A distributor of teaching kits sells class sets to secondary schools and wants a small programmable quadcopter with propeller guards for science and engineering lessons. Pupils write a program, set the craft on the floor and watch it fly in an ordinary classroom. It must hold its place and height there without satellite signals, and send a live picture to a laptop.

Beginners fly into walls. The guards must meet the wall before the propellers do, and the craft should fly on. Anyone must be able to stop it by hand, even when a pupil's program has hung. Pupils change the battery between groups without tools and without touching wires. Teachers replace worn or broken flight parts at a bench, without soldering.

Each craft travels in one compartment of a class case and charges from the micro-USB leads that schools own. The maker is a young electronics firm that assembles by hand with simple jigs. Its tooling budget is small, so complicated tools must be few.

| Need | Target or limit |
|---|---|
| Yearly volume | 3,000 |
| Case compartment, ready to fly | 190 x 190 x 45 mm |
| Mass without payload | 110 g at most |
| Payload, taped on | 5 g |
| Flight time with payload | 0.08 h (4.8 min) |
| Electrical rating | 3.7 V nominal, 20 W hovering without payload |
| Flat wall meets guard first | up to 45° of tilt |
| Side knock without lasting damage | 1 m/s |
| Surroundings | dry rooms, 10 to 35 °C |
| Battery change | by hand, no loose wires |
| Factory cost | €90, with tooling spread over three years |

---

Heights are from the belly; the feet lift it another 1.7 mm.

**1. Lift for five minutes**

I budget 82 g, but the pieces add up to an estimated 92 g, so I size lift for 92 g plus 5 g: 0.097 x 9.81 / 4 = 0.24 N a rotor.

Brushless motors would last longer, but each needs a three-phase controller. The €90 aim decides for brushed coreless 8.5 x 20 mm motors, each switched by one transistor. They wear, so they must be replaceable.

They drive 64 mm propellers directly. Hover without payload takes about 1.2 mN m, and with it 1.2 x 97/92 = 1.27, against 1.4 rated and 3 peak. Full throttle gives about 0.37 N on a fresh cell and 0.32 N on a spent one. The worst lift ratio is 4 x 0.32 / 0.95 = 1.35.

The cell is a 600 mAh pouch: 3.7 x 0.6 = 2.2 Wh. The motors draw about 5 A in hover, or 18.5 W, and about 20 W with payload. Camera and Wi-Fi add 0.65 W. Using 80% of the cell gives 2.2 x 0.8 / 20.7 = 0.085 h. A 55 mm propeller needs about 64/55 = 1.16 times the motor power, which leaves 0.074 h and fails.

**2. Rings that let the blades pass over the lid**

Closed rings beside a 33 mm fuselage could, at the 190 mm limit, have 39 mm outer radius with the motors 55.7 mm from each centre line. That fills the compartment and makes each arm 17 mm longer.

I open each ring over about 90° toward the fuselage instead. The motors stand at ±43.5 mm, the rings have 42.8 mm radius, and the craft is 2 x (43.5 + 42.8) = 172.6 mm square. The blades sweep a little over 2 mm above the lid.

The rings lie below the blades but reach 10.8 mm further out. With the blade tip 6.6 mm above the ring's widest line, a flat wall touches the ring first up to atan(10.8 / 6.6) = 58° of tilt.

Rings moulded with the hull would save pieces, but one broken ring would scrap it. Separate nylon guards clip on. Dovetails join neighbouring rings, so a glancing knock can't turn one alone.

**3. A fuselage built outward from the cell**

- Width: the tray round the pack is 24.8 mm; two lead shafts of 2.6 mm and two walls of 1.5 mm make 33 mm.
- Height: floor sensors, pack, flight board, auxiliary board with Wi-Fi module, foam and lid stack to 30.8 mm.

A loose pouch with a pigtail is cheaper, but pupils would pull on its wires. I tape the cell in a drawer with its own blade plug; pushing the drawer in makes the connection. Two barbs with 45° backs let it out at a pull of about 15 N, by estimate.

The drawer needs a floor, a roof and walls inside the hull. Moulded in the tub, the roof would trap the core, so the bay is a separate tray, which also carries the flight board.

**4. Holding a motor that must come out again**

A plain press fit in a thin cup depends on moulding scatter and keeps the plastic stretched. The bore is therefore 8.65 mm, clear of the can. Six sharp ribs at 8.40 mm centre it, and soft acrylic adhesive fills the flutes. Hot air releases it.

The guard's collar grips the can's upper end dry, on ribs at 8.26 mm. Its leg runs down the can into a mortise in the arm's neck.

The knock passes through that neck. I estimate 10 to 12 N at 1 m/s. At the mortise two webs of about 1.3 x 5.8 mm remain, with a section modulus near 14 mm³. Pushed along the arm at the ring's height, 12 N x 19.6 mm / 14 mm³ = 17 MPa, before twist and corner effects.

**5. Position, picture and stop**

Optical-flow, infrared and ultrasonic sensors look through the floor. The camera looks ahead. Its Wi-Fi antenna is in the nose, the control radio's in the tail.

Flight control has one processor; radio, power and button have another. If only the second could remove the first one's 3.0 V supply, a stop would fail whenever the second hung. An AND gate must therefore keep this supply on only while the second processor asks for it and the button is up. It isn't in the model yet, where the second processor alone reads the button and cuts the supply. With the gate, pressing the button cuts it directly, and pull-downs at the transistors stop the motors. Neither a hung flight program nor a hung radio processor can then prevent it. When the supply returns, the flight firmware leaves the motors off until a new start command comes by radio. The blade sweeps are about 35 mm apart at the button's middle and 29 mm at its rear end, which leaves room for a finger.

**6. Rotor hum and the gyro**

The rotors turn at 19,600 to 25,100 rpm, or 327 to 418 Hz. The board is screwed hard to the tray, whose top is wedged 0.1 mm into each hull wall. Its first resonance is estimated near 680 Hz, above these. The two blades' pulses come at twice those rates, from 653 Hz up, and can reach it: hover with payload puts them near 671 Hz. Either the mount must be stiffened until it rings well above 2 x 418 = 836 Hz, or the gyro's filter must be shown to take them out; the result is to be tested.

**How each piece is made**

- Tub, PC-ABS: injection moulded with four slides, for nose, tail and the side windows.
- Lid, PC-ABS: moulded with one slide for its hooks.
- Tray and drawer, PC-ABS: moulded without slides. The tray's floor is open under every overhang, and shut-off edges lean 3°.
- Guards, PA6, two of each hand: moulded with one slide; tough enough to flex.
- Propellers, PA6, two of each hand: moulded, with 0.45 mm blunt edges that fill. The bore is gauged to 0.95 ±0.03 mm. Pips mark the clockwise ones.
- Bezel and button in ABS, light ring in PC: small two-part moulds.
- Propeller caps and trim rings, aluminium 6061-T6: turned from bar.
- Battery cover, 0.5 mm PC film, and foam pads: die-cut.
- Three FR4 boards: etched, then reflowed in panels.

Bought: motors, cell, camera, window, sensors, Wi-Fi module, antenna, connectors, switch, rubber feet and ten 1.4 mm thread-forming screws.

**Leads**

Each motor pair runs in a groove under its arm, through a window and up the shaft beside the tray. The cup's 6.4 mm hole and the 4.4 x 2.2 mm window pass the plug, so nothing is cut or soldered. The cell's plug has two 7 A blades a pole, 14 A, and feeds a 12 A fuse on the flight board; four motors at full throttle take 4 x 2.9 = 11.6 A. The electronics add about 1.45 W / 3.3 V = 0.4 A, which brings the fuse to its full rating, so its time-current curve has to be checked for such bursts.

**Assembly**

1. Lay in the sensor board, screw the tray over it, and stick on feet and antenna.
2. Slide in the camera; press in the bezel and glue its window.
3. Thread the motor plugs through and bond the motors.
4. Screw down the flight board and plug in motors and sensors.
5. Stack the auxiliary board; connect camera and antenna.
6. Fit light ring and button in the lid, hook it at the tail and screw it from below.
7. Clip on the guards with dovetails, then those with grooves; add trim rings.
8. Build the pack and slide it in.
9. Press on the propellers with the motors' rears supported; glue in the caps.

To change a motor, take off propeller, trim ring, guard, lid and auxiliary board. Grooved guards come off first.

**Check against the brief**

| Target | Verdict |
|---|---|
| Compartment | Met: 172.6 x 172.6 x 38.2 mm, which leaves 17 mm across and 6.8 mm in height for cages and larger propellers |
| Mass | Met: 82 g budget, about 92 g by estimate, against 110 g; the changes below may add 18 g |
| Payload 5 g | Met by calculation: lift ratio 1.35 on a spent cell; to be worked out again with the cages |
| Flight time | Not met with cages and stiffer arms, by estimate: without them 0.085 h calculated, or 0.082 h with 0.8 W more for processors and sensors, and 2 g more takes it below 0.08 h |
| 3.7 V, 20 W | Not met with cages and stiffer arms, by estimate: 19.2 W calculated for motors, camera and Wi-Fi, and 0.8 W for processors and sensors, leave nothing for their weight |
| Wall meets guard first | Met: 58° against 45° |
| Knock at 1 m/s | Not met by estimate: a blade may reach the lid, so flying on isn't shown either; both to be tested with stiffer arms |
| Holding position, live picture, 10 to 35 °C | To be tested |
| Battery change, micro-USB | Met in layout; the pull and the fit of the schools' leads to be tested |
| Stop with a hung program | Not met safely: the hand that presses the button can reach the blades. The layout stops the motors on the floor or with the craft held from below; the AND gate has to be added, then the circuit, and the firmware that keeps them off afterwards, to be tested |
| Motor change without soldering | Met in layout; loosening the adhesive with hot air to be tested |
| 3,000 a year, €90 | Not costed; brushed motors, slide-free tray and drawer, and film cover serve it, but parts, hand assembly and the moulds for eleven pieces, spread over 9,000 craft, have to be added up before release |

Weak spots, and what must change before release where I can't accept them; the model that follows still lacks these changes:

- The guards stop walls, not fingers; the blades are open from above. They must become cages that keep a pupil's finger off the blades from above, from below and beside the button; their weight and drag have to be worked out.
- A side push of 10 to 12 N may bring a blade down to the lid, and the mortise's corners may yield locally from 14 N. Arms and necks must be deepened until the blades clear the lid in the knock; the depth has to be worked out, and adds weight.
- Cages and stiffer arms take the craft past 20 W and below 0.08 h, for each gram costs 1.5 x 18.5 / 92 = 0.3 W. Larger propellers must win this back; whether the compartment, the finger's room at the button and the motors' 1.4 mN m allow enough has to be worked out.
- The button's switch needs 1.6 N, more than the rotors' spare lift of 4 x 0.37 - 0.90 = 0.58 N, so a finger alone pushes a flying craft down before the button gives. A touch sensor or a lighter switch must act below the 4 x 0.32 - 0.95 = 0.33 N left with payload on a spent cell, less the weight that cages and stiffer arms add.
- Only the camera sees obstacles ahead.
- A motor change takes much dismantling.

design.py (build123d, millimetres) builds the pieces and their assembly, and ends with product, the parts list, where each made piece names the folder of its shop programs. Its other words: bodies: what moves as one, the first standing still; joins: how the copies of a body hold; joints: a tree, each at 0 in the pose drawn; holds_by: the pair that keeps a setting, or hand, or load; stops: copies that meet at the end of a range; followers: pushed along until they touch; cables: drawn only; order: each copy with the way it comes from, and how far; show: about six seconds of the product at work; yearly: how many are made in a year; spec: the ratings, loads, sizes and flows of such a product; drives: what moves each axis; tools: tool points with their payload; balances: it walks, flies, swims or balances; tolerances: datums, sizes and fits that matter, by piece. Part 1 of 2:

FILE: design.py
"""Teaching quadcopter. Origin under the middle of the rotor square, nose toward -y, +x to the craft's left.
Heights are measured from the belly, which stands STAND_H above the floor on its feet."""
import math
from functools import cache

from build123d import *


# Rotor square: place, blade angle and sense from above (1 anticlockwise)
MOTOR_XY = 43.5
ROTORS = {
    "front left": (MOTOR_XY, -MOTOR_XY, 28, 1),
    "front right": (-MOTOR_XY, -MOTOR_XY, 106, -1),
    "rear right": (-MOTOR_XY, MOTOR_XY, 28, 1),
    "rear left": (MOTOR_XY, MOTOR_XY, -33, -1),
}

# Mouldings
DRAFT = 0.5
SHUT_OFF = 3  # the lean of edges along which a mould's halves shut on each other
THIN = 0.9  # least wall and rib
CRUSH, CRUSH_R = 0.2, 0.3  # crush ribs: how far they press in, and their radius
PLAY = 0.1  # a side, between mouldings
LEAD_IN = 0.3

# Fuselage
BODY_W, NOSE_Y, TAIL_Y, CORNER_R, BELLY_R = 33, -41, 37, 5, 1.8
SEAM_Z, TOP_Z, LID_CHAMFER, LID_BLEND_R = 28, 30.8, 1.9, 1.2
BELLY_LINE_Z, BELLY_STEP = 2.1, 0.2  # the line round the belly
WALL, FLOOR, LID_WALL, LID_T = 1.5, 1.1, 1.2, 1.0  # the wall thins with its draft toward the seam

# Arms: u runs from the motor's axis toward the middle, v across
ARM_Z0, ARM_Z1, ARM_W, ARM_EDGE_R, ARM_ROOT_R, ARM_TIP_U = 6.8, 11.4, 4.9, 0.9, 0.8, 7.2
ARM_OUTER = ((27, -2.7), (35.4, -3.9))  # where each flare starts, and where it ends in the wall
ARM_INNER = ((30, 2.8), (46.2, 6.9))
CUP_D, CUP_Z0, CUP_Z1, NECK_W, NECK_BLEND_R = 10.6, 5.1, 10.9, 4.6, 3
CUP_HOLE_D = 6.4  # the motor's plug passes this hole in the cup's ledge
GROOVE_W, GROOVE_H, GROOVE_R, GROOVE_US = 1.6, 1.0, 0.4, (9.5, 31, 33.5)  # the arm is solid; the leads lie in a groove under it
PINCH_US, PINCH_W = (11, 20, 29), 1.3  # pairs of ribs that hold the leads in the groove
PORT_Y, PORT_W, PORT_H = 16.2, 4.4, 2.2  # window under each arm, in which the motor's plug turns up into the leads' shaft
GATES, DIMPLE_D, DIMPLE_H = [(s * 19.6, t * 22.1) for s in (1, -1) for t in (1, -1)], 1.8, 0.54  # gate marks, sunk under the arms' roots
PIP_D, PIP_H, PIP_U, PIP_V, PIP_R = 1.2, 0.3, 24.5, 1.6, 9  # pips under the clockwise propellers and under their two arms

# Feet: self-adhesive bumpers in recesses of the belly
FOOT_D, FOOT_H, FOOT_SUNK = 6.4, 1.9, 0.2
FEET = [(s * x, y) for x, y in ((11, -21.4), (7.4, 31.4)) for s in (1, -1)]
STAND_H = FOOT_H - FOOT_SUNK

# Motor 8520 and what sits on it
CAN_D, CAN_L, SHAFT_D, SHAFT_OUT, MOTOR_Z = 8.5, 20, 1.0, 6, 5.9
CAN_WALL, SLEEVE_D, BUSH_D, BUSH_L, MAGNET_D, WINDING_D, COMMUTATOR_D = 0.4, 2.6, 2.0, 1.5, 6.3, 7.4, 1.8
END_CAP_L, DISC_Z, SLEEVE_Z, MAGNET_END = 2.6, 3.2, 5.0, 18.5  # from the motor's rear face
COLLAR_D, COLLAR_Z0, COLLAR_Z1 = 10.6, 21.7, 24.9
COLLAR_Z = (COLLAR_Z0 + COLLAR_Z1) / 2
TRIM_D = 9.3  # a skirt of 0.4 round the can
TRIM_H, TRIM_BORE, TRIM_HOLE, TRIM_DISH_D, TRIM_DISH, TRIM_CHAMFER = 2.4, 8.54, 3.0, 7.5, 0.5, 0.4
TRIM_DEPTH = MOTOR_Z + CAN_L - COLLAR_Z1

# Seats for the can: their bore clears it however the moulding scatters, and sharp ribs, which yield before the ring does, grip it
SEAT_BORE, SEAT_LEAD_IN, SEAT_RIBS, SEAT_RIB_ANGLE = 8.65, 0.2, 6, 70
CUP_RIB_D = 8.4  # these centre the can; adhesive fills the flutes between them and takes the knocks
COLLAR_RIB_D = 8.26  # dry, and still tight when the nylon has swollen by 0.05; with its barb freed a guard comes off with 25 N

# The guard's leg runs down the can and clips into the neck
LEG_FOOT_W, TOE_U, TOE_H, TOE_R = 2.3, 6.7, 0.6, 1.2
TENON_W, TENON_T, TENON_Z, MORTISE_U, MORTISE_R = 1.7, 0.95, 6.3, 5.6, 0.4  # the mortise lies outside the cup's ring, and leaves the leg room to spring
LEG_PRESS, CATCH_Z = 0.15, 7.8  # the tenon is drawn so far into the mortise's face, so that its barb stays under the ring's step when the leg warps
TENON_U = MORTISE_U - LEG_PRESS

# Guards
RING_R, RING_T, RING_Z0, RING_CREASE_Z, RING_Z1 = 42.8, 2.0, 24.4, 27.6, 28.9
RING_TOP_SET, RING_FOOT_SET, RING_EDGE_R = 0.65, 0.35, 0.35  # the outer face falls back from its crease
END_ANGLE, END_R, TIP_PAST = 25, 49.5, 2.5  # both ends open out to meet the neighbour; one runs on toward nose or tail
LAND_L, LAND_BACK, LAND_RUN_OUT = 3.7, 1.5, (8, 2.25)  # neighbours meet on flat lands, which run out into the ring
DOVETAIL_AT, DOVETAIL_NECK, DOVETAIL_HEAD, DOVETAIL_L = 2.2, 1.0, 2.0, 1.25  # in the lands; they tie the four rings together, so that the ends stay in line and a glancing knock can't turn one ring alone
SPOKE_H, SPOKE_EDGE_R, SPOKE_END_Z = 2.6, 1.0, 25.9
SPOKE_ROWS = ((4.3, 4.8), (5.6, 3.3), (6.6, 2.7), (8, 2.4), (39, 2.4), (40.3, 2.6), (41.4, 3.2))  # radius, width

# Propellers
HUB_D, HUB_NECK_D, HUB_Z1, HUB_BLEND_R, BLADE_Z = 4.9, 3.9, 34.8, 2.5, 32.7
HUB_Z0 = COLLAR_Z1 + TRIM_H + 0.2  # a propeller fork bears on the trim ring and lifts under the blades' roots
HUB_BORE, HUB_BORE_BAND = 0.95, 0.03  # still 0.01 tight on the shaft when it is moulded at the top of its band and has swollen
BLADE_CONE = 2  # keeps the tips 2.3 over the lid
BLADE_EDGE = 0.45  # blunt, so that the melt fills it
ROOT_ROWS = ((1.2, 4.2, 26, 1.7, 1.2), (2.4, 4.6, 26, 1.55, 0.7), (3.1, 4.9, 26, 1.3, 0.2))  # the blend into the hub: radius, chord, angle, thickness, swell of the underside
BLADE_ROWS = (  # radius, chord, angle, thickness
    (4, 5.4, 25, 1.2), (5.5, 6.2, 24, 1.12), (7.5, 7.1, 22, 1.05), (12, 8.3, 18, 0.95), (17, 8.6, 15, 0.9),
    (22, 8.0, 12, 0.85), (26, 6.9, 10, 0.8), (29, 5.7, 9, 0.75), (31, 4.6, 8, 0.7), (32, 3.2, 8, 0.65),
)
CAP_D, CAP_LAND, CAP_CROWN_R, CAP_EDGE_R = 4.5, 0.3, 4.5, 1.2
CAP_BLEND = math.asin((CAP_D / 2 - CAP_EDGE_R) / (CAP_CROWN_R - CAP_EDGE_R))  # where the crown runs into the edge's radius
CAP_DOME = CAP_CROWN_R - (CAP_CROWN_R - CAP_EDGE_R) * math.cos(CAP_BLEND)
CAP_STEM_D, CAP_STEM_L = 2.4, 1.2

# Nose
LENS_Z, BEZEL_D, BEZEL_RIM_D, BEZEL_PROUD, LENS_RING_D, WINDOW_D = 13.6, 15, 13, 0.3, 9, 6.5
BEZEL_BORE, BEZEL_SPIGOT, BEZEL_SEAT, BEZEL_BACK, BEZEL_L, APERTURE_D, WINDOW_SEAT, WINDOW_T = 14.2, 14.28, 0.35, 2.0, 4.2, 4.6, 1.0, 0.7
CAMERA_W, CAMERA_Y, CAMERA_T, HOLDER_W, HOLDER_L, BARREL_D, BARREL_L = 14, -30.5, 0.8, 9, 3.5, 8, 8.4
CAMERA_RIB_X, CAMERA_RIB_Z, CAMERA_SEAT_X, RIB_ROOT = 5.6, 18, 4, 1.4
ANTENNA_L, ANTENNA_W, ANTENNA_T, ANTENNA_Z = 15.4, 6.4, 0.2, 24.4  # Wi-Fi, inside the nose, 70 from the control radio's

# Button
BUTTON_Y, BUTTON_L, BUTTON_W, BUTTON_Z, LIGHT_L, LIGHT_W, LIGHT_SUNK = 24.5, 11.4, 5.4, 30.6, 14.4, 8.4, 0.4
BUTTON_PLAY, BUTTON_FLANGE, BUTTON_STEM_D = 0.2, 0.7, 1.9
LIGHT_FLANGE, LIGHT_FLANGE_T, PIPE_Y, PIPE_D, PIPE_GAP = 1.3, 1.2, 7.5, 1.6, 1.2  # two light pipes stand over the LEDs

# Screws: thread-forming 1.4 mm
PILOT_D, SCREW_HOLE_D, HEAD_ROOM_D, BOSS_D = 1.1, 1.6, 3.2, 3.2
PILLARS, PILLAR_Z = [(s * 10.6, -33.2) for s in (1, -1)], 25  # lid
FRONT_LEG_Y, REAR_LEG_Y, LEG_Z = -27, 27.5, 2.4  # tray, ahead of the cell and below its rear end
LEGS = [(s * 10.6, y) for y in (FRONT_LEG_Y, REAR_LEG_Y) for s in (1, -1)]
FRONT_BOSS_Y, REAR_BOSS_Y, COLUMN_D = -22.3, 21.5, 4  # flight board
BOSSES = [(s * 11, y) for y in (FRONT_BOSS_Y, REAR_BOSS_Y) for s in (1, -1)]

# Lid catches
HOOK_X, HOOK_W, HOOK_Z0, HOOK_CATCH_Z, BARB = 8, 4, 21.2, 22.5, 0.4
HOOK_ROOM = 0.15  # over the barb, so that it still snaps into its window when lid and tub scatter
TAB_YS, TAB_L, TAB_Z, NOSE_TAB_X, NOSE_TAB_L = (-22, 0, 22), 8, 26.6, 9.7, 3

# Cell, tray and door. The door is a drawer: with its cover it encloses the cell and holds its plug, and all go in and come out as one pack.
CELL_L, CELL_W, CELL_H, CELL_EDGE_R, CELL_Y0, SWELL = 50, 20, 8, 1.2, -18.1, 0.7  # size 802050; the pouch may swell by 9 % before it meets the cover
PACK_W, PACK_Y0, PACK_NOSE, PACK_PLAY, COVER_T = 22.2, -19.2, 0.4, 0.15, 0.5
TRAY_Z, TRAY_W, BAY_W, RAIL_X, SILL_L, CURB_Z, CURB_FLARE = 5.0, 24.8, 22.4, 6.5, 3, 8.8, 0.6
BRIDGE_Y1, BRIDGE_T, RAMP_L, RAMP_H, AIR_GAP_L = -17, 1.3, 1.3, 0.8, 12
TRAY_FILLET_R, DOOR_FILLET_R = 0.55, 0.45  # inside corners: half the wall
WALL_PAST = 0.7  # the tray's walls run on past bridge and columns, as far as the openings under them
HULL_RIB_T, HULL_RIB_PRESS, CATCH_T, CATCH_END_Y = 1.2, 0.1, 1.1, 33.3
DOOR_W, DOOR_Y, DOOR_Z1, DOOR_T, OVERTRAVEL = 28, 35.4, 19.7, 1.3, 0.6
LATCH_X, LATCH_L, LATCH_T, LATCH_H, LATCH_BARB, LATCH_NOSE, LATCH_LAND = 13.4, 10, 1.3, 6, 0.7, 1.7, 0.3
GRIP_L, GRIP_T, GRIP_H, GRIP_RIDGES = 8, 1.5, 8, ((3, 2.2), (5.2, 2.2), (8, 3))  # ridges: from the door's face, and across
TAIL_VENTS, TAIL_VENT_Z, TAIL_VENT_L = (-3, 0, 3), 24, 4
FLOOR_VENTS, VENT_W, VENT_L = [(s * 11, y) for y in (-8, 2, 12) for s in (1, -1)], 1.4, 6
PAD_L, PAD_W, PAD_T, PAD_FITTED = 10, 6, 2, 1.4
PACK_Z = TRAY_Z + THIN
CELL_Z = PACK_Z + THIN
RIM_Z = CELL_Z + CELL_H + SWELL
PACK_TOP = RIM_Z + COVER_T
BRIDGE_Z = PACK_TOP + PACK_PLAY
STOP_Y = PACK_Y0 - PAD_FITTED

# Sensor board, its parts facing the floor
SENSOR_W, SENSOR_Y0, SENSOR_Y1, SENSOR_T = 18, -21.5, 17, 0.8
SENSOR_Z = TRAY_Z - SENSOR_T
POSTS, POST_D, PEG_D, PEG_HOLE_D = [(7, -12), (-7, 14.8), (-7, -12), (7, 14.8)], 2.2, 1.3, 1.5  # the first two carry pegs
RANGER_Y, FLOW_Y, SONAR_Y = -9, -1.5, 9
RANGER_WINDOW, FLOW_WINDOW_D, SONAR_WINDOW_D = (6, 3.8), 5.6, 7

# Flight board: screwed down hard on the tray, whose top is wedged in the hull. It first rings near 680 Hz, over the rotors' 327 to 418, whose tone the gyro's low-pass filter takes out
FLIGHT_W, FLIGHT_Y0, FLIGHT_Y1, FLIGHT_Z, FLIGHT_T, FLIGHT_R = 28, -25.5, 34.8, 19.8, 1.0, 2.5
NOTCH_Y, NOTCH_L, NOTCH_DEPTH = 13.4, 5, 1.7
FLIGHT_TOP = FLIGHT_Z + FLIGHT_T
USB_X, USB_W = 7.2, 8.6  # USB micro-B, under the board's rear edge

# Connectors (width, depth, height) and the places of their mouths
MOTOR_SOCKET, MOTOR_SOCKET_X, MOTOR_SOCKET_Y, MOTOR_PITCH = (4.2, 4.5, 1.4), 9.2, 6.6, 1.2  # Molex Pico-EZmate
MOTOR_PLUG, MOTOR_MATED_H, MOTOR_LEAD_Z = (3.4, 3.7, 1.3), 1.6, 1.1
SENSOR_SOCKET, SENSOR_SOCKET_Y, SENSOR_TOP_Y, SENSOR_WAYS = (12, 4.25, 2.9), -20.6, -23.9, 10  # JST SH; the second stands on top of the flight board
CELL_SOCKET, CELL_SOCKET_X, CELL_SOCKET_Y, CELL_PITCH, CELL_WAYS = (11, 5.2, 3.5), -2.6, 29.8, 2.0, 5  # blades: two minus, thermistor, two plus
CELL_PLUG_GAP, PLUG_TAIL_T, PLUG_TAIL_Z, PLUG_EAR, CELL_LEAD_Y, LIP_T = OVERTRAVEL + PLAY, 2, 12, 1.3, 34.5, 1.1  # its tail takes the five leads, and has an ear at each end
CELL_LEGS, CELL_LEG_HOLE = [(CELL_SOCKET_X + s * 5, CELL_SOCKET_Y - 1.2) for s in (1, -1)], 0.9
FLEX_SOCKET, FLEX_SOCKET_Y, FLEX_W = (16.1, 5.6, 2.0), -25, 12.5  # Hirose FH12, 24 ways
PLUG_BACK, SOCKET_WALL, CONTACT_GRIP = 1.6, 0.45, 0.04
MOTOR_LEAD_D, SENSOR_LEAD_D, CELL_LEAD_D, COAX_D, FLEX_T = 0.7, 0.6, 1.1, 0.81, 0.3  # thin-wall wire of 28, 30 and 22 AWG
STACK_YS, STACK_H, STACK_PITCH, STACK_PAIRS, STACK_PIN_D, STACK_PIN_L, HEADER_H = (-14.9, 2.8), 3.6, 1.27, 4, 0.4, 1.8, 1.5
STACK_KEY = (STACK_PITCH / 2, -STACK_PITCH / 2)  # the rear header lacks this pin and its socket is blanked there, so that the auxiliary board can't go on turned round
SWITCH_BODY, SWITCH_FREE_H, SWITCH_TRAVEL, PLUNGER_D = (5.9, 6, 3.5), 5, 1.3, 2.9  # Alps SKPM
SWITCH_PRELOAD = 0.4  # more than the pieces between lid and board scatter, so the button neither rattles nor switches by itself
SWITCH_H, BUTTON_TRAVEL = SWITCH_FREE_H - SWITCH_PRELOAD, round(SWITCH_TRAVEL - SWITCH_PRELOAD, 1)

# Auxiliary board
AUX_W, AUX_Y0, AUX_Y1, AUX_T, BOARD_R = 22, -25.5, 6.6, 0.8, 1.0
MODULE_W, MODULE_L, MODULE_H, MODULE_T, MODULE_Y = 18, 19.2, 3.2, 0.8, -3.15  # ESP32-S3-WROOM-1U
COAX_AT, COAX_SOCKET_D, COAX_SOCKET_H, COAX_PLUG_D, COAX_MATED_H, COAX_TAIL = (6, 7.1), 2, 1.25, 2.6, 2.4, 3  # its U.FL socket and the antenna's plug
AUX_Z = FLIGHT_TOP + STACK_H
AUX_TOP = AUX_Z + AUX_T

UP = (Align.CENTER, Align.CENTER, Align.MIN)
STAND = Pos(0, 0, STAND_H)
CEILING_Z = TOP_Z - LID_T
NOSE_PLACE = Location((0, NOSE_Y, LENS_Z), (90, 0, 0))


def lean(height, angle=DRAFT):
    return height * math.tan(math.radians(angle))


def arm_place(x, y, z=0):
    """The frame of the arm whose motor stands at x, y: its x is u."""
    return Location((x, y, z), (0, 0, math.degrees(math.atan2(-y, -x))))


SEAM_INSET = lean(SEAM_Z - ARM_Z0)
ARM_PLACES = [arm_place(x, y) for x, y, _, _ in ROTORS.values()]


def turned(*profile):
    """A body of revolution about z, from corners (radius, z)."""
    with BuildPart() as body:
        with BuildSketch(Plane.XZ):
            Polygon(*profile, align=None)
        revolve(axis=Axis.Z)
    return body.part


def pin(d, z0, z1, angle=DRAFT):
    """A round boss or core pin, d across at z1 and growing toward its root at z0."""
    return turned((0, z0), (d / 2 + lean(abs(z1 - z0), angle), z0), (d / 2, z1), (0, z1))


def crush_rib(z0, z1):
    """Half sunk in its wall; it runs out toward z1, where the mating piece enters."""
    return turned((0, z0), (CRUSH_R, z0), (CRUSH_R, z1 - math.copysign(LEAD_IN, z1 - z0)), (0.1, z1), (0, z1))


def seat_ribs(d, z0, z1):
    """Sharp ribs in a seat for the can, d across their crests and without draft; they run out toward z1, where the can enters."""
    root, way = SEAT_BORE / 2 + PLAY, math.copysign(1, z1 - z0)
    half = lean(root - d / 2, SEAT_RIB_ANGLE / 2)
    with BuildPart() as ribs:
        with BuildSketch(Plane.XY.offset(z0)):
            with PolarLocations(0, SEAT_RIBS, start_angle=180 / SEAT_RIBS):
                Polygon((d / 2, 0), (root, -half), (root, half), align=None)
        extrude(amount=z1 - z0)
        add(turned((0, z1), (root + PLAY, z1), (d / 2 - PLAY, z1 - way * (root - d / 2 + 2 * PLAY)), (0, z1 - way)), mode=Mode.SUBTRACT)
    return ribs.part


def tapered(sketch, z0, z1, angle=DRAFT):
    """The sketch at z0, narrowing with its draft up or down to z1."""
    with BuildPart() as body:
        extrude(sketch, amount=abs(z1 - z0), dir=(0, 0, 1), taper=angle)
        if z1 < z0:
            mirror(about=Plane.XY, mode=Mode.REPLACE)
    return body.part.moved(Location((0, 0, z0)))


def rectangle(x0, x1, y0, y1, r=0):
    with BuildSketch() as sketch:
        with Locations(((x0 + x1) / 2, (y0 + y1) / 2)):
            RectangleRounded(abs(x1 - x0), abs(y1 - y0), r) if r else Rectangle(abs(x1 - x0), abs(y1 - y0))
    return sketch.sketch


def oblong(length, width, x=0, y=0):
    """A slot that lies along y."""
    with BuildSketch() as sketch:
        with Locations((x, y)):
            SlotOverall(length, width, rotation=90)
    return sketch.sketch


def plan(inset):
    return rectangle(-BODY_W / 2 + inset, BODY_W / 2 - inset, NOSE_Y + inset, TAIL_Y - inset, CORNER_R - inset)


# ---------------------------------------------------------------- tub

def arm():
    """The rear left arm with its neck and cup, in its own frame."""
    with BuildSketch() as outline:
        with BuildLine():
            outer = Line((ARM_TIP_U, -ARM_W / 2), ARM_OUTER[0])
            TangentArc(outer @ 1, ARM_OUTER[1], tangent=outer % 1)
            inner = Line((ARM_TIP_U, ARM_W / 2), ARM_INNER[0])
            TangentArc(inner @ 1, ARM_INNER[1], tangent=inner % 1)
            Line(ARM_OUTER[1], ARM_INNER[1])
            Line(outer @ 0, inner @ 0)
        make_face()
    with BuildSketch() as cup_outline:
        Circle(CUP_D / 2)
        Rectangle(ARM_TIP_U + 0.6, NECK_W, align=(Align.MIN, Align.CENTER))
        fillet([v for v in cup_outline.vertices() if 1 < v.X < CUP_D / 2], NECK_BLEND_R)
    with BuildPart() as cup:
        add(tapered(cup_outline.sketch, ARM_Z0, CUP_Z1, 1))
        add(tapered(cup_outline.sketch, ARM_Z0, CUP_Z0, 1))
        levels = cup.edges().group_by(Axis.Z)
        fillet([e for e in levels[0] if e.center().X < ARM_TIP_U + 0.3], 0.7)
        fillet([e for e in cup.edges().group_by(Axis.Z)[-1] if e.center().X < ARM_TIP_U + 0.3], 0.35)
    with BuildPart() as body:
        add(tapered(outline.sketch, ARM_Z0, ARM_Z1, 1))
        top = body.edges().group_by(Axis.Z)[-1].sort_by(Axis.X)
        fillet([e for e in top[1:] if e.geom_type != GeomType.LINE or e.center().X < ARM_OUTER[0][0]], ARM_EDGE_R)
        add(cup.part)
    return body.part


@cache
def tub_room():
    with BuildPart() as room:
        add(tapered(plan(WALL - lean(SEAM_Z + 1 - ARM_Z0)), SEAM_Z + 1, FLOOR))
        fillet(room.edges().group_by(Axis.Z)[0], BELLY_R - FLOOR)
    return room.part


def mortise(u, flare=0):
    """Seen from above, from u to the arm's tip, where its corners are round."""
    half = TENON_W / 2 + PLAY + flare
    with BuildSketch() as outline:
        add(rectangle(u - flare, ARM_TIP_U - PLAY / 2, -half, half))
        fillet(outline.vertices().group_by(Axis.X)[-1], MORTISE_R + flare)
    return outline.sketch


@cache
def motor_seat():
    """The ribbed bore for the can and the mortise for the guard's leg, each with its lead-in."""
    r = SEAT_BORE / 2
    mouth = r + lean(CUP_Z1 - SEAT_LEAD_IN - MOTOR_Z)
    with BuildPart() as seat:
        add(turned((0, MOTOR_Z), (r, MOTOR_Z), (mouth, CUP_Z1 - SEAT_LEAD_IN), (mouth + SEAT_LEAD_IN, CUP_Z1), (mouth + SEAT_LEAD_IN, CUP_Z1 + 1), (0, CUP_Z1 + 1)))
        add(seat_ribs(CUP_RIB_D, MOTOR_Z, CUP_Z1 - PLAY), mode=Mode.SUBTRACT)
        extrude(Plane.XY.offset(CATCH_Z) * mortise(MORTISE_U), amount=CUP_Z1 - CATCH_Z)
        loft([Plane.XY.offset(CUP_Z1 - LEAD_IN) * mortise(MORTISE_U), Plane.XY.offset(CUP_Z1) * mortise(MORTISE_U, SEAT_LEAD_IN)])
    return seat.part


@cache
def lead_way():
    """Open below: the hole under the motor, the step for the leg's barb, and the groove that passes under both, rises into the arm and runs out before the window."""
    below, roof = CUP_Z0 - 1, ARM_Z0 + GROOVE_H
    rise, fall, end = GROOVE_US
    with BuildPart() as way:
        with BuildSketch(Plane.XZ):
            Polygon((0, below), (end, below), (end, ARM_Z0), (fall, roof), (rise, roof), (MORTISE_U, MOTOR_Z), (0, MOTOR_Z), align=None)
        extrude(amount=GROOVE_W / 2, both=True)
        fillet([e for e in way.edges() if abs(e.center().Y) > GROOVE_W / 4 and min(v.Z for v in e.vertices()) > below + 1 and e.center().X > MORTISE_U], GROOVE_R)
        add(pin(CUP_HOLE_D, below, MOTOR_Z, 0))
        extrude(Plane.XY.offset(below) * mortise(TENON_U - BARB), amount=CATCH_Z - below)
        with Locations(*[(u, s * (PINCH_W / 2 + CRUSH_R)) for u in PINCH_US for s in (1, -1)]):
            add(crush_rib(roof, ARM_Z0), mode=Mode.SUBTRACT)
    return way.part


@cache
def plug_ports(side):
    """The two windows in that side's wall."""
    with BuildPart() as ports:
        with BuildSketch(Plane.YZ.offset(side * BODY_W / 2)):
            with Locations(*[(s * PORT_Y, ARM_Z0 - PORT_H / 2) for s in (1, -1)]):
                Rectangle(PORT_W, PORT_H)
        extrude(amount=WALL + 0.5, both=True)
    return ports.part


@cache
def screw_wells():
    """The screws of lid and tray go in from the belly."""
    with BuildPart() as wells:
        for places, top in ((PILLARS, PILLAR_Z), (LEGS, LEG_Z)):
            with Locations(*places):
                add(pin(HEAD_ROOM_D, -1, top - FLOOR))
                add(pin(SCREW_HOLE_D, top - FLOOR, top))
    return wells.part


@cache
def nose_bore():
    with BuildPart() as bore:
        with Locations(NOSE_PLACE):
            add(turned((0, -3), (BEZEL_BORE / 2, -3), (BEZEL_BORE / 2, -BEZEL_SEAT), (BEZEL_D / 2 + PLAY, -BEZEL_SEAT), (BEZEL_D / 2 + PLAY, 1), (0, 1)))
    return bore.part


@cache
def tail_openings():
    """The doorway, which guides the pack and is raised for its plug and the USB socket, the windows in which the lid's hooks catch, and the air outlets."""
    with BuildPart() as openings:
        with BuildSketch(Plane.XZ.offset(-TAIL_Y - 1)):
            add(rectangle(-DOOR_W / 2 - PACK_PLAY, DOOR_W / 2 + PACK_PLAY, PACK_Z - PLAY, BRIDGE_Z, LEAD_IN))
            add(rectangle(CELL_SOCKET_X - CELL_SOCKET[0] / 2 - LEAD_IN, USB_X + USB_W / 2, CELL_Z, DOOR_Z1 + PLAY, LEAD_IN))
            for x in (HOOK_X, -HOOK_X):
                add(rectangle(x - HOOK_W / 2 - 0.3, x + HOOK_W / 2 + 0.3, HOOK_Z0 - PLAY, HOOK_CATCH_Z + HOOK_ROOM))
            with Locations(*[(x, TAIL_VENT_Z) for x in TAIL_VENTS]):
                SlotOverall(TAIL_VENT_L, VENT_W, rotation=90)
        extrude(amount=4)
    return openings.part


@cache
def make_tub():
    back_y = CAMERA_Y + CAMERA_T + PAD_FITTED
    with BuildPart() as arms:
        with Locations(arm_place(MOTOR_XY, MOTOR_XY)):
            add(arm())
        mirror(about=Plane.YZ)
        mirror(about=Plane.XZ)
    with BuildPart() as belly:
        add(tapered(plan(BELLY_STEP + lean(ARM_Z0 - BELLY_LINE_Z)), BELLY_LINE_Z, 0))
        fillet(belly.edges().group_by(Axis.Z)[0], BELLY_R)
        add(tapered(plan(0), ARM_Z0, BELLY_LINE_Z))
    with BuildPart() as tub:
        add(tapered(plan(0), ARM_Z0, SEAM_Z))
        add(arms.part)
        roots = [e for e in tub.edges() if abs(abs(e.center().X) - BODY_W / 2) < 0.1 and abs(e.center().Y) < 25 and ARM_Z0 + 0.5 < e.center().Z < ARM_Z1 + 0.1]
        fillet(roots, ARM_ROOT_R)
        add(belly.part)
        add(tub_room(), mode=Mode.SUBTRACT)
        # Pillars for the lid's screws, seats for the tray's legs, posts for the sensor board
        for places, top in ((PILLARS, PILLAR_Z), (LEGS, LEG_Z)):
            with Locations(*places):
                add(pin(HEAD_ROOM_D + 2 * THIN, FLOOR / 2, top))
        with Locations(*POSTS):
            add(pin(POST_D, FLOOR / 2, SENSOR_Z))
        with Locations(*POSTS[:2]):
            add(pin(PEG_D, SENSOR_Z, TRAY_Z - PLAY, 3))
        # The camera's board slides down between two front ribs and a back rib, on to two seats
        for s in (1, -1):
            add(tapered(rectangle(s * CAMERA_RIB_X, s * PILLARS[0][0], CAMERA_Y - RIB_ROOT + 0.05, CAMERA_Y + 0.05), FLOOR / 2, CAMERA_RIB_Z))
            add(tapered(rectangle(s * CAMERA_SEAT_X - RIB_ROOT / 2, s * CAMERA_SEAT_X + RIB_ROOT / 2, CAMERA_Y - 1, back_y + 0.5), FLOOR / 2, LENS_Z - CAMERA_W / 2))
        add(tapered(rectangle(-CAMERA_RIB_X, CAMERA_RIB_X, back_y - 0.1, back_y - 0.1 + RIB_ROOT), FLOOR / 2, CAMERA_RIB_Z))
        add(screw_wells(), mode=Mode.SUBTRACT)
        with Locations(*ARM_PLACES):
            add(motor_seat(), mode=Mode.SUBTRACT)
            add(lead_way(), mode=Mode.SUBTRACT)
        with Locations(*[arm_place(x, y) * Pos(PIP_U, PIP_V) for x, y, _, sense in ROTORS.values() if sense < 0]):
            add(pin(PIP_D, ARM_Z0, ARM_Z0 - PIP_H, 15))
        with Locations(*[(x, y, ARM_Z0) for x, y in GATES]):
            Cone(DIMPLE_D / 2, 0, DIMPLE_H, align=UP, mode=Mode.SUBTRACT)
        for s in (1, -1):
            add(plug_ports(s), mode=Mode.SUBTRACT)
        with Locations(*FEET):
            Cylinder(FOOT_D / 2 + PLAY, FOOT_SUNK, align=UP, mode=Mode.SUBTRACT)
        add(nose_bore(), mode=Mode.SUBTRACT)
        add(tail_openings(), mode=Mode.SUBTRACT)
        # Sensor windows and air inlets in the floor
        with BuildSketch():
            with Locations((0, RANGER_Y)):
                RectangleRounded(*RANGER_WINDOW, 1)
            with Locations((0, FLOW_Y)):
                Circle(FLOW_WINDOW_D / 2)
            with Locations((0, SONAR_Y)):
                Circle(SONAR_WINDOW_D / 2)
            with Locations(*FLOOR_VENTS):
                SlotOverall(VENT_L, VENT_W, rotation=90)
        extrude(amount=FLOOR, mode=Mode.SUBTRACT)
    return tub.part


def make_foot_pad():
    """A domed bumper, hanging from its adhesive face"""
    with BuildPart() as foot:
        with BuildSketch(Plane.XZ):
            with BuildLine():
                Polyline((0, -FOOT_H), (0, 0), (FOOT_D / 2, 0), (FOOT_D / 2, -FOOT_SUNK))
                TangentArc((0, -FOOT_H), (FOOT_D / 2, -FOOT_SUNK), tangent=(1, 0))
            make_face()
        revolve(axis=Axis.Z)
    return foot.part


# ---------------------------------------------------------------- lid and button

HOOK_Y = TAIL_Y - WALL + lean(HOOK_CATCH_Z - ARM_Z0) - 0.05


@cache
def make_lid():
    tab_inset = WALL - lean(TAB_Z - ARM_Z0) + 0.05
    tab_x, tab_y = BODY_W / 2 - tab_inset, NOSE_Y + tab_inset
    with BuildPart() as room:
        add(tapered(plan(SEAM_INSET + LID_WALL), SEAM_Z, CEILING_Z, 1))
        chamfer(room.edges().group_by(Axis.Z)[-1], LID_CHAMFER - 0.6)
    with BuildPart() as lid:
        add(tapered(plan(SEAM_INSET), SEAM_Z, TOP_Z, 1))
        chamfer(lid.edges().group_by(Axis.Z)[-1], LID_CHAMFER)
        levels = lid.edges().group_by(Axis.Z)
        fillet(levels[-1] + levels[-3], LID_BLEND_R)
        chamfer(lid.edges().group_by(Axis.Z)[0], 0.15)  # the seam's shadow line
        add(room.part, mode=Mode.SUBTRACT)
        # Tabs that locate it in the tub
        root_z = CEILING_Z - 0.4
        for s in (1, -1):
            for y in TAB_YS:
                add(tapered(rectangle(s * tab_x, s * (tab_x - 1), y - TAB_L / 2, y + TAB_L / 2), root_z, TAB_Z, 1))
            add(tapered(rectangle(s * NOSE_TAB_X - NOSE_TAB_L / 2, s * NOSE_TAB_X + NOSE_TAB_L / 2, tab_y, tab_y + 1), root_z, TAB_Z, 1))
        # Two hooks at the tail and two screw bosses at the nose
        for x in (HOOK_X, -HOOK_X):
            add(tapered(rectangle(x - HOOK_W / 2, x + HOOK_W / 2, HOOK_Y - THIN - 0.05, HOOK_Y + 0.07), root_z, HOOK_Z0))
            with BuildSketch(Plane.YZ.offset(x)):
                Polygon((HOOK_Y - 0.3, HOOK_Z0), (HOOK_Y, HOOK_Z0), (HOOK_Y + 0.05 + BARB, HOOK_CATCH_Z - 0.3), (HOOK_Y + 0.05 + BARB, HOOK_CATCH_Z), (HOOK_Y - 0.3, HOOK_CATCH_Z), align=None)
            extrude(amount=HOOK_W / 2 - 0.2, both=True)
        with Locations(*PILLARS):
            add(pin(BOSS_D - 0.2, CEILING_Z, PILLAR_Z))
            add(pin(PILOT_D, PILLAR_Z, CEILING_Z), mode=Mode.SUBTRACT)
        # Opening for the light ring, with a bevel down to it
        extrude(Plane.XY.offset(CEILING_Z) * oblong(LIGHT_L, LIGHT_W, 0, BUTTON_Y), amount=LID_T, mode=Mode.SUBTRACT)
        chamfer(lid.faces().sort_by(Axis.Z)[-1].inner_wires()[0].edges(), LIGHT_SUNK - 0.05)
    return lid.part


LIGHT_Z = CEILING_Z - LIGHT_FLANGE_T


def make_light_ring():
    with BuildPart() as ring:
        extrude(Plane.XY.offset(LIGHT_Z) * oblong(LIGHT_L + 2 * LIGHT_FLANGE, LIGHT_W + 2 * LIGHT_FLANGE), amount=LIGHT_FLANGE_T)
        extrude(Plane.XY.offset(CEILING_Z) * oblong(LIGHT_L - 2 * PLAY, LIGHT_W - 2 * PLAY), amount=LID_T - LIGHT_SUNK)
        extrude(Plane.XY.offset(LIGHT_Z) * oblong(BUTTON_L + 2 * BUTTON_PLAY, BUTTON_W + 2 * BUTTON_PLAY), amount=3, mode=Mode.SUBTRACT)
        with Locations((0, PIPE_Y), (0, -PIPE_Y)):
            add(pin(PIPE_D, LIGHT_Z, FLIGHT_TOP + PIPE_GAP))
    return ring.part


def make_button():
    with BuildPart() as button:
        add(tapered(oblong(BUTTON_L, BUTTON_W), LIGHT_Z, BUTTON_Z, 1))
        fillet(button.edges().group_by(Axis.Z)[-1], 0.4)
        # Flange under the light ring, and a stem down to the switch
        extrude(Plane.XY.offset(LIGHT_Z - THIN) * oblong(BUTTON_L + 2 * BUTTON_FLANGE, BUTTON_W + 2 * BUTTON_FLANGE), amount=THIN)
        with Locations((0, BUTTON_L / 4 + 0.3), (0, -BUTTON_L / 4 - 0.3)):
            add(pin(BUTTON_W - 2.4, LIGHT_Z - THIN, BUTTON_Z - 1.1, 1), mode=Mode.SUBTRACT)
        add(pin(BUTTON_STEM_D, LIGHT_Z - THIN, FLIGHT_TOP + SWITCH_H))
    return button.part


# ---------------------------------------------------------------- nose

def make_bezel():
    """Along z, which points out of the nose: rim, sunk cone, lens ring, and behind them a socket for the camera's barrel."""
    seat, ring, socket = BEZEL_SPIGOT / 2, LENS_RING_D / 2, BARREL_D / 2 + 0.05
    with BuildPart() as bezel:
        with BuildSketch(Plane.XZ):
            Polygon(
                (BEZEL_D / 2, -BEZEL_SEAT), (BEZEL_D / 2, BEZEL_PROUD - 0.2), (BEZEL_D / 2 - 0.2, BEZEL_PROUD), (BEZEL_RIM_D / 2 + 0.15, BEZEL_PROUD),
                (BEZEL_RIM_D / 2 - 0.3, -0.3), (ring + 0.9, -0.55), (ring + 0.6, -0.95), (ring, -0.95), (ring - 0.1, -0.25), (ring - 0.5, -0.1),
                (WINDOW_D / 2 + 0.35, -0.1), (WINDOW_D / 2 + 0.05, -0.4), (WINDOW_D / 2 + 0.05, -WINDOW_SEAT), (APERTURE_D / 2, -WINDOW_SEAT),
                (APERTURE_D / 2 - 0.1, -BEZEL_BACK), (socket, -BEZEL_BACK), (socket, -BEZEL_L + LEAD_IN), (socket + LEAD_IN, -BEZEL_L),
                (socket + 1, -BEZEL_L), (socket + 1.05, -BEZEL_BACK), (seat - LEAD_IN, -BEZEL_BACK), (seat, -BEZEL_BACK + LEAD_IN), (seat, -BEZEL_SEAT),
                align=None,
            )
        revolve(axis=Axis.Z)
        with PolarLocations(BEZEL_BORE / 2 + CRUSH - CRUSH_R, 6):  # ribs that still grip when bore and spigot scatter
            add(crush_rib(-BEZEL_SEAT, LEAD_IN - BEZEL_BACK))
    return bezel.part


def make_lens_window():
    """Plane on both faces, so that the camera keeps its focus."""
    with BuildPart() as window:
        Cylinder(WINDOW_D / 2, WINDOW_T, align=UP)
        chamfer(window.edges().filter_by(GeomType.CIRCLE), 0.1)
    return window.part


def make_antenna():
    """A self-adhesive flex antenna, lying on its back"""
    with BuildPart() as antenna:
        extrude(rectangle(-ANTENNA_L / 2, ANTENNA_L / 2, -ANTENNA_W / 2, ANTENNA_W / 2, 0.5), amount=ANTENNA_T)
    return antenna.part


def make_camera():
    """Board, lens holder and barrel along z, from the board's front face."""
    with BuildPart() as camera:
        Box(CAMERA_W, CAMERA_W, CAMERA_T, align=(Align.CENTER, Align.CENTER, Align.MAX))
        Box(HOLDER_W, HOLDER_W, HOLDER_L, align=UP)
        add(turned((0, 0), (BARREL_D / 2, 0), (BARREL_D / 2, BARREL_L - LEAD_IN), (BARREL_D / 2 - LEAD_IN, BARREL_L), (1.9, BARREL_L), (1, BARREL_L - 0.6), (0, BARREL_L - 0.4)))
    return camera.part


def make_foam_pad():
    """Self-adhesive, drawn at its free thickness"""
    with BuildPart() as pad:
        extrude(rectangle(-PAD_L / 2, PAD_L / 2, -PAD_W / 2, PAD_W / 2, 1), amount=PAD_T)
    return pad.part


# ---------------------------------------------------------------- guards

def spoke_z(r):
    """The height of the spokes' middle, which is also the guard's parting."""
    return COLLAR_Z + (SPOKE_END_Z - COLLAR_Z) * (r - SPOKE_ROWS[0][0]) / (SPOKE_ROWS[-1][0] - SPOKE_ROWS[0][0])


def ring_arc(radius, start, sweep):
    """A length of the ring that leaves its circle at the angle start, and runs on at the given outer radius."""
    inner = RING_R - RING_T
    with BuildPart() as arc:
        with BuildSketch(Plane.XZ) as section:
            Polygon(
                (inner + 0.05, RING_Z0), (RING_R - RING_FOOT_SET, RING_Z0), (RING_R, RING_CREASE_Z), (RING_R - RING_TOP_SET, RING_Z1),
                (inner + 0.08, RING_Z1), (inner, SPOKE_END_Z), align=None,
            )
            levels = section.vertices().group_by(Axis.Y)
            fillet(levels[0] + levels[-1], RING_EDGE_R)
        revolve(axis=Axis((RING_R - radius, 0, 0), (0, 0, math.copysign(1, sweep))), revolution_arc=abs(sweep))
    return arc.part.rotate(Axis.Z, start)


def end_sweep(past):
    return END_ANGLE - math.degrees(math.asin(((END_R - RING_R) * math.sin(math.radians(END_ANGLE)) - past) / (END_R - RING_T / 2)))


LEG_PLACE = Rot(0, 0, 225)


def at_both_ends(*corners):
    """A sketch at each end of the ring, from corners (back along the ring, into it from the plane in which the neighbours meet)."""
    with BuildSketch() as sketch:
        Polygon(*[(back, deep - MOTOR_XY) for back, deep in corners], align=None)
        Polygon(*[(deep - MOTOR_XY, back - TIP_PAST) for back, deep in corners[::-1]], align=None)
    return sketch.sketch


def leg_width(top=COLLAR_Z):
    """What the leg fills across its plane: it narrows from the collar to its foot."""
    foot = LEG_FOOT_W / 2
    root = foot + lean(top - CUP_Z1, SHUT_OFF)  # the mould parts along its edges
    with BuildPart() as wedge:
        with BuildSketch(Plane.YZ):
            Polygon((-foot, CUP_Z1), (foot, CUP_Z1), (root, top), (-root, top), align=None)
        extrude(amount=COLLAR_D)
    return wedge.part


def guard_leg():
    """In the arm's frame. Its sole sets the guard's height, its tenon clocks it before the collar grips, and its barb keeps it on until it is pushed back from below."""
    inner, outer = SEAT_BORE / 2 - PLAY, COLLAR_D / 2
    crest, back, barb_z = TENON_U - BARB, TENON_U + TENON_T, CATCH_Z - PLAY
    with BuildPart() as tenon:
        with BuildSketch(Plane.XZ):
            Polygon(
                (back, CUP_Z1), (TENON_U, CUP_Z1), (TENON_U, barb_z), (crest, barb_z), (crest, barb_z - LEAD_IN), (TENON_U + PLAY, TENON_Z),
                (back - LEAD_IN, TENON_Z), (back - lean(CUP_Z1 - TENON_Z), TENON_Z + 2 * LEAD_IN), align=None,
            )
        extrude(amount=TENON_W / 2, both=True)
        with BuildSketch(Plane.YZ):
            waist = TENON_W / 2 - lean(CUP_Z1 - TENON_Z)
            Polygon((0, TENON_Z), (waist - LEAD_IN, TENON_Z), (waist, TENON_Z + 2 * LEAD_IN), (TENON_W / 2, CUP_Z1), (0, CUP_Z1), align=None)
            mirror(about=Plane.YZ)
        extrude(amount=COLLAR_D, mode=Mode.INTERSECT)
    with BuildPart() as leg:
        with BuildSketch(Plane.XZ) as section:
            Polygon(
                (inner, CUP_Z1), (TOE_U, CUP_Z1), (TOE_U, CUP_Z1 + TOE_H), (outer + lean(COLLAR_Z - CUP_Z1), CUP_Z1 + TOE_H + LEAD_IN),
                (outer, COLLAR_Z), (inner, COLLAR_Z), align=None,
            )
            fillet(section.vertices().sort_by(Axis.Y)[3], TOE_R)
        revolve(axis=Axis.Z)
        add(leg_width(), mode=Mode.INTERSECT)
        add(tenon.part)
    return leg.part


@cache
def plain_guard():
    """Spokes along +x and +y, open toward the fuselage."""
    with BuildPart() as spoke:
        for r, width in SPOKE_ROWS:
            with BuildSketch(Plane.YZ.offset(r)):
                with Locations((0, spoke_z(r))):
                    RectangleRounded(width, SPOKE_H, SPOKE_EDGE_R)
        loft(ruled=True)
    r, mouth = COLLAR_D / 2, SEAT_BORE / 2 + lean(COLLAR_Z1 - COLLAR_Z0)
    lands = at_both_ends((-LEAD_IN, PLAY / 2), (LAND_L, PLAY / 2), LAND_RUN_OUT, (LAND_L, LAND_BACK), (-LEAD_IN, LAND_BACK))
    with BuildPart() as guard:
        add(turned((0, COLLAR_Z0), (r - 0.05, COLLAR_Z0), (r, COLLAR_Z), (r - 0.05, COLLAR_Z1), (0, COLLAR_Z1)))
        levels = guard.edges().group_by(Axis.Z)
        fillet(levels[0] + levels[-1], 0.4)
        with PolarLocations(0, 2, angular_range=180):
            add(spoke.part)
        add(ring_arc(RING_R, END_ANGLE - 90, 270 - 2 * END_ANGLE))
        add(ring_arc(END_R, END_ANGLE - 90, -end_sweep(LEAD_IN)))
        add(ring_arc(END_R, 180 - END_ANGLE, end_sweep(TIP_PAST + LEAD_IN)))
        for z in (RING_Z0, RING_Z1):
            add(tapered(lands, RING_CREASE_Z, z))
        extrude(at_both_ends((-1, -1), (0, -1), (0, RING_T + 1), (-1, RING_T + 1)), amount=RING_Z1 + 1, mode=Mode.SUBTRACT)  # square ends
        add(turned((0, COLLAR_Z0), (mouth + SEAT_LEAD_IN, COLLAR_Z0), (mouth - PLAY, COLLAR_Z0 + SEAT_LEAD_IN + PLAY), (0, COLLAR_Z0 + SEAT_LEAD_IN + PLAY)), mode=Mode.SUBTRACT)
        with Locations(LEG_PLACE):
            add(guard_leg())
            add(pin(SEAT_BORE, CUP_Z1, COLLAR_Z1), mode=Mode.SUBTRACT)
            add(seat_ribs(COLLAR_RIB_D, COLLAR_Z1, COLLAR_Z0 + PLAY))
    return guard.part


def dovetails(way, play=0):
    """Seen from above: standing out of both lands (way -1) or let into them (1)."""
    neck, head, end = DOVETAIL_NECK / 2 + play, DOVETAIL_HEAD / 2 + 1.4 * play, way * (DOVETAIL_L + play)
    corners = [(-neck, -way * LEAD_IN), (neck, -way * LEAD_IN), (neck, 0), (head, end), (-head, end), (-neck, 0)]
    return at_both_ends(*[(DOVETAIL_AT + along, deep) for along, deep in corners[::way]])


def dovetail_grooves():
    """Open below and closed on top"""
    return tapered(dovetails(1, PLAY), RING_Z0, RING_CREASE_Z + LEAD_IN)


@cache
def make_guard_a():
    """Rear left and front right, with the dovetails."""
    with BuildPart() as guard:
        add(plain_guard())
        add(tapered(dovetails(-1), RING_CREASE_Z, RING_Z0))
        add(tapered(dovetails(-1), RING_CREASE_Z, RING_CREASE_Z + LEAD_IN, 30))
    return guard.part


@cache
def make_guard_b():
    """Rear right and front left, with their grooves."""
    with BuildPart() as guard:
        add(plain_guard())
        add(dovetail_grooves(), mode=Mode.SUBTRACT)
        mirror(about=Plane.YZ, mode=Mode.REPLACE)
    return guard.part

# ---------------------------------------------------------------- rotors

def blade_z(r):
    return BLADE_Z + lean(r - ROOT_ROWS[0][0], BLADE_CONE)


def blade_section(r, chord, angle, thickness, swell=0):
    half, slope = chord * math.cos(math.radians(angle)) / 2, math.tan(math.radians(angle))
    at = lambda k, rise: (k * half, blade_z(r) + k * half * slope - BLADE_EDGE / 2 + rise)
    camber = thickness - BLADE_EDGE
    with BuildSketch() as section:
        with BuildLine():
            Line(at(-1, BLADE_EDGE), at(-1, 0))
            Bezier(at(-1, 0), at(0, -2 * swell), at(1, 0))
            Line(at(1, 0), at(1, BLADE_EDGE))
            Bezier(at(1, BLADE_EDGE), at(0.8, BLADE_EDGE + 1.6 * camber), at(-0.4, BLADE_EDGE + camber), at(-1, BLADE_EDGE))
        make_face()
    return Plane.YZ.offset(r) * section.sketch


@cache
def make_propeller_ccw():
    """Two flat-bottomed blades along x; the leading edge of the one on +x is toward +y."""
    with BuildPart() as blade:
        loft([blade_section(*row) for row in BLADE_ROWS])
        loft([blade_section(*row) for row in (*ROOT_ROWS, BLADE_ROWS[0])])
    r, neck = HUB_D / 2, HUB_NECK_D / 2
    with BuildPart() as propeller:
        with BuildSketch(Plane.XZ) as hub:
            Polygon((0, HUB_Z0), (neck, HUB_Z0), (neck + 0.1, BLADE_Z - 2.9), (r, BLADE_Z - 1.6), (r, BLADE_Z + 1.5), (CAP_D / 2 + 0.05, HUB_Z1), (0, HUB_Z1), align=None)
            fillet([v for v in hub.vertices() if HUB_Z0 + 0.5 < v.Y < HUB_Z1 - 0.3], HUB_BLEND_R)
        revolve(axis=Axis.Z)
        with PolarLocations(0, 2):
            add(blade.part)
        # Blind bore for the shaft, whose end sets the height, and a socket for the cap
        shaft_end = MOTOR_Z + CAN_L + SHAFT_OUT
        add(turned((0, HUB_Z0), (HUB_BORE / 2 + LEAD_IN, HUB_Z0), (HUB_BORE / 2, HUB_Z0 + LEAD_IN), (HUB_BORE / 2, shaft_end), (0, shaft_end)), mode=Mode.SUBTRACT)
        add(pin(CAP_STEM_D + PLAY, HUB_Z1, HUB_Z1 - CAP_STEM_L - PLAY, 0), mode=Mode.SUBTRACT)
    return propeller.part


def make_propeller_cw():
    with BuildPart() as propeller:
        add(make_propeller_ccw())
        mirror(about=Plane.XZ, mode=Mode.REPLACE)
        with PolarLocations(PIP_R, 2):  # tell it from the other hand
            add(pin(PIP_D, blade_z(PIP_R) + BLADE_EDGE / 2, blade_z(PIP_R) - BLADE_EDGE - PIP_H, 15))
    return propeller.part


def make_propeller_cap():
    with BuildPart() as cap:
        with BuildSketch(Plane.XZ):
            with BuildLine():
                Polyline((0, CAP_LAND + CAP_DOME), (0, -CAP_STEM_L), (CAP_STEM_D / 2 - 0.2, -CAP_STEM_L), (CAP_STEM_D / 2, 0.2 - CAP_STEM_L), (CAP_STEM_D / 2, 0), (CAP_D / 2, 0), (CAP_D / 2, CAP_LAND))
                blend = (CAP_CROWN_R * math.sin(CAP_BLEND), CAP_LAND + CAP_EDGE_R * math.cos(CAP_BLEND))
                TangentArc((0, CAP_LAND + CAP_DOME), blend, tangent=(1, 0))
                TangentArc((CAP_D / 2, CAP_LAND), blend, tangent=(0, 1))
            make_face()
        revolve(axis=Axis.Z)
    return cap.part


def make_trim_ring():
    r, bore = TRIM_D / 2, TRIM_BORE / 2
    with BuildPart() as ring:
        with BuildSketch(Plane.XZ):
            Polygon(
                (bore + 0.15, 0), (r, 0), (r, TRIM_H - TRIM_CHAMFER), (r - TRIM_CHAMFER, TRIM_H), (TRIM_DISH_D / 2, TRIM_H), (TRIM_DISH_D / 2, TRIM_H - TRIM_DISH),
                (TRIM_HOLE / 2, TRIM_H - TRIM_DISH), (TRIM_HOLE / 2, TRIM_DEPTH), (bore, TRIM_DEPTH), (bore, LEAD_IN), align=None,
            )
        revolve(axis=Axis.Z)
    return ring.part


# The parts of the bought motor, from its rear face

def make_motor_can():
    r, inside = CAN_D / 2, CAN_D / 2 - CAN_WALL
    return turned((inside, 0), (r - 0.1, 0), (r, 0.1), (r, CAN_L - 0.3), (r - 0.3, CAN_L), (BUSH_D / 2, CAN_L), (BUSH_D / 2, SLEEVE_Z), (SLEEVE_D / 2, SLEEVE_Z), (SLEEVE_D / 2, CAN_L - 0.5), (inside, CAN_L - 0.5))


def make_motor_magnet():
    return turned((SLEEVE_D / 2, SLEEVE_Z), (MAGNET_D / 2, SLEEVE_Z), (MAGNET_D / 2, MAGNET_END), (SLEEVE_D / 2, MAGNET_END))


def make_motor_bush():
    return turned((SHAFT_D / 2 + 0.015, 0), (BUSH_D / 2, 0), (BUSH_D / 2, BUSH_L), (SHAFT_D / 2 + 0.015, BUSH_L))


def make_motor_end_cap():
    """With its thrust face and two brushes."""
    r = CAN_D / 2 - CAN_WALL
    with BuildPart() as cap:
        add(turned((0, 0), (r, 0), (r, END_CAP_L), (r - 0.8, END_CAP_L), (r - 0.8, 1), (0, 1)))
        with Locations(*[(s * (COMMUTATOR_D / 2 + 0.09), s * 1.2, 1.9) for s in (1, -1)]):
            Box(0.15, 4, 0.6)
    return cap.part


def make_motor_shaft():
    r, end = SHAFT_D / 2, CAN_L + SHAFT_OUT
    return turned((0, 1.02), (r - 0.2, 1.02), (r, 1.2), (r, end - 0.15), (r - 0.15, end), (0, end))


def make_motor_winding():
    """The copper cup on its commutator disc."""
    r, inside = WINDING_D / 2, MAGNET_D / 2 + 0.15
    return turned((SHAFT_D / 2, 1.4), (COMMUTATOR_D / 2, 1.4), (COMMUTATOR_D / 2, DISC_Z), (r, DISC_Z), (r, MAGNET_END), (inside, MAGNET_END), (inside, DISC_Z + 1), (1, DISC_Z + 1), (1, SLEEVE_Z - 0.1), (SHAFT_D / 2, SLEEVE_Z - 0.1))


# ---------------------------------------------------------------- cell, tray and door

BRIDGE_Y0, SILL_Y = FRONT_BOSS_Y - COLUMN_D / 2 - 0.3, DOOR_Y - OVERTRAVEL
LATCH_TIP_Y = DOOR_Y - LATCH_L
LATCH_CREST_Y = LATCH_TIP_Y + LATCH_NOSE + LATCH_LAND
CELL_PLUG_BACK = DOOR_Y - PLAY - CELL_SOCKET_Y - CELL_PLUG_GAP
PLUG_TAIL_Y = DOOR_Y - PLAY - PLUG_TAIL_T


@cache
def under_overhangs():
    """The tray's floor is open under the bridge and under the heads of the rear columns, so that it draws without slides. These hold the pack down, and ramps lead it under them.
    The rooms' open sides lean, for there the mould's halves shut on each other; the wall that stops the pack parts the front room."""
    below, r = TRAY_Z - 1, COLUMN_D / 2
    half, spread, draft = BAY_W / 2 + lean(BRIDGE_Z - below) + PLAY, PACK_PLAY + lean(BRIDGE_Z - below, SHUT_OFF), lean(BRIDGE_Z - below)
    overhangs = ((-BODY_W / 2, BRIDGE_Y0 + draft, BRIDGE_Y1, RAMP_H / 2), (BOSSES[0][0] - r, REAR_BOSS_Y - r, REAR_BOSS_Y + r, RAMP_H))
    with BuildPart() as rooms:
        for x0, y0, y1, rise in overhangs:
            with BuildPart():
                add(tapered(rectangle(x0 - spread, BODY_W / 2 + spread, y0 - spread, y1 + spread), below, BRIDGE_Z + 2 * rise, SHUT_OFF))
                with BuildSketch(Plane.YZ):
                    Polygon((y0 - spread, BRIDGE_Z), (y1 - RAMP_L, BRIDGE_Z), (y1 + RAMP_L, BRIDGE_Z + 2 * rise), (y0 - spread, BRIDGE_Z + 2 * rise), align=None)
                extrude(amount=BODY_W, both=True, mode=Mode.SUBTRACT)
        mirror(about=Plane.YZ)
        add(tapered(rectangle(-half, half, NOSE_Y, TAIL_Y), below, FLIGHT_Z), mode=Mode.INTERSECT)
        add(tapered(rectangle(-BODY_W, BODY_W, STOP_Y - THIN - draft, STOP_Y + draft), BRIDGE_Z, below), mode=Mode.SUBTRACT)
        fillet([e for e in rooms.edges() if abs(e.center().Y - STOP_Y + THIN / 2) < THIN and e.center().Z > TRAY_Z], TRAY_FILLET_R)
    return rooms.part


def beyond_ribs():
    """What trims the two ribs of the left side: their ends lean out, and press on the hull's wall at the top."""
    top = BODY_W / 2 - WALL + lean(FLIGHT_Z - ARM_Z0) + HULL_RIB_PRESS
    foot = top - lean(FLIGHT_Z - TRAY_Z, SHUT_OFF)
    with BuildPart() as blocks:
        for y in (FRONT_BOSS_Y, REAR_BOSS_Y):
            add(tapered(rectangle(foot, foot + 2 * COLUMN_D, y - COLUMN_D, y + COLUMN_D), TRAY_Z, FLIGHT_Z, SHUT_OFF))
    return blocks.part
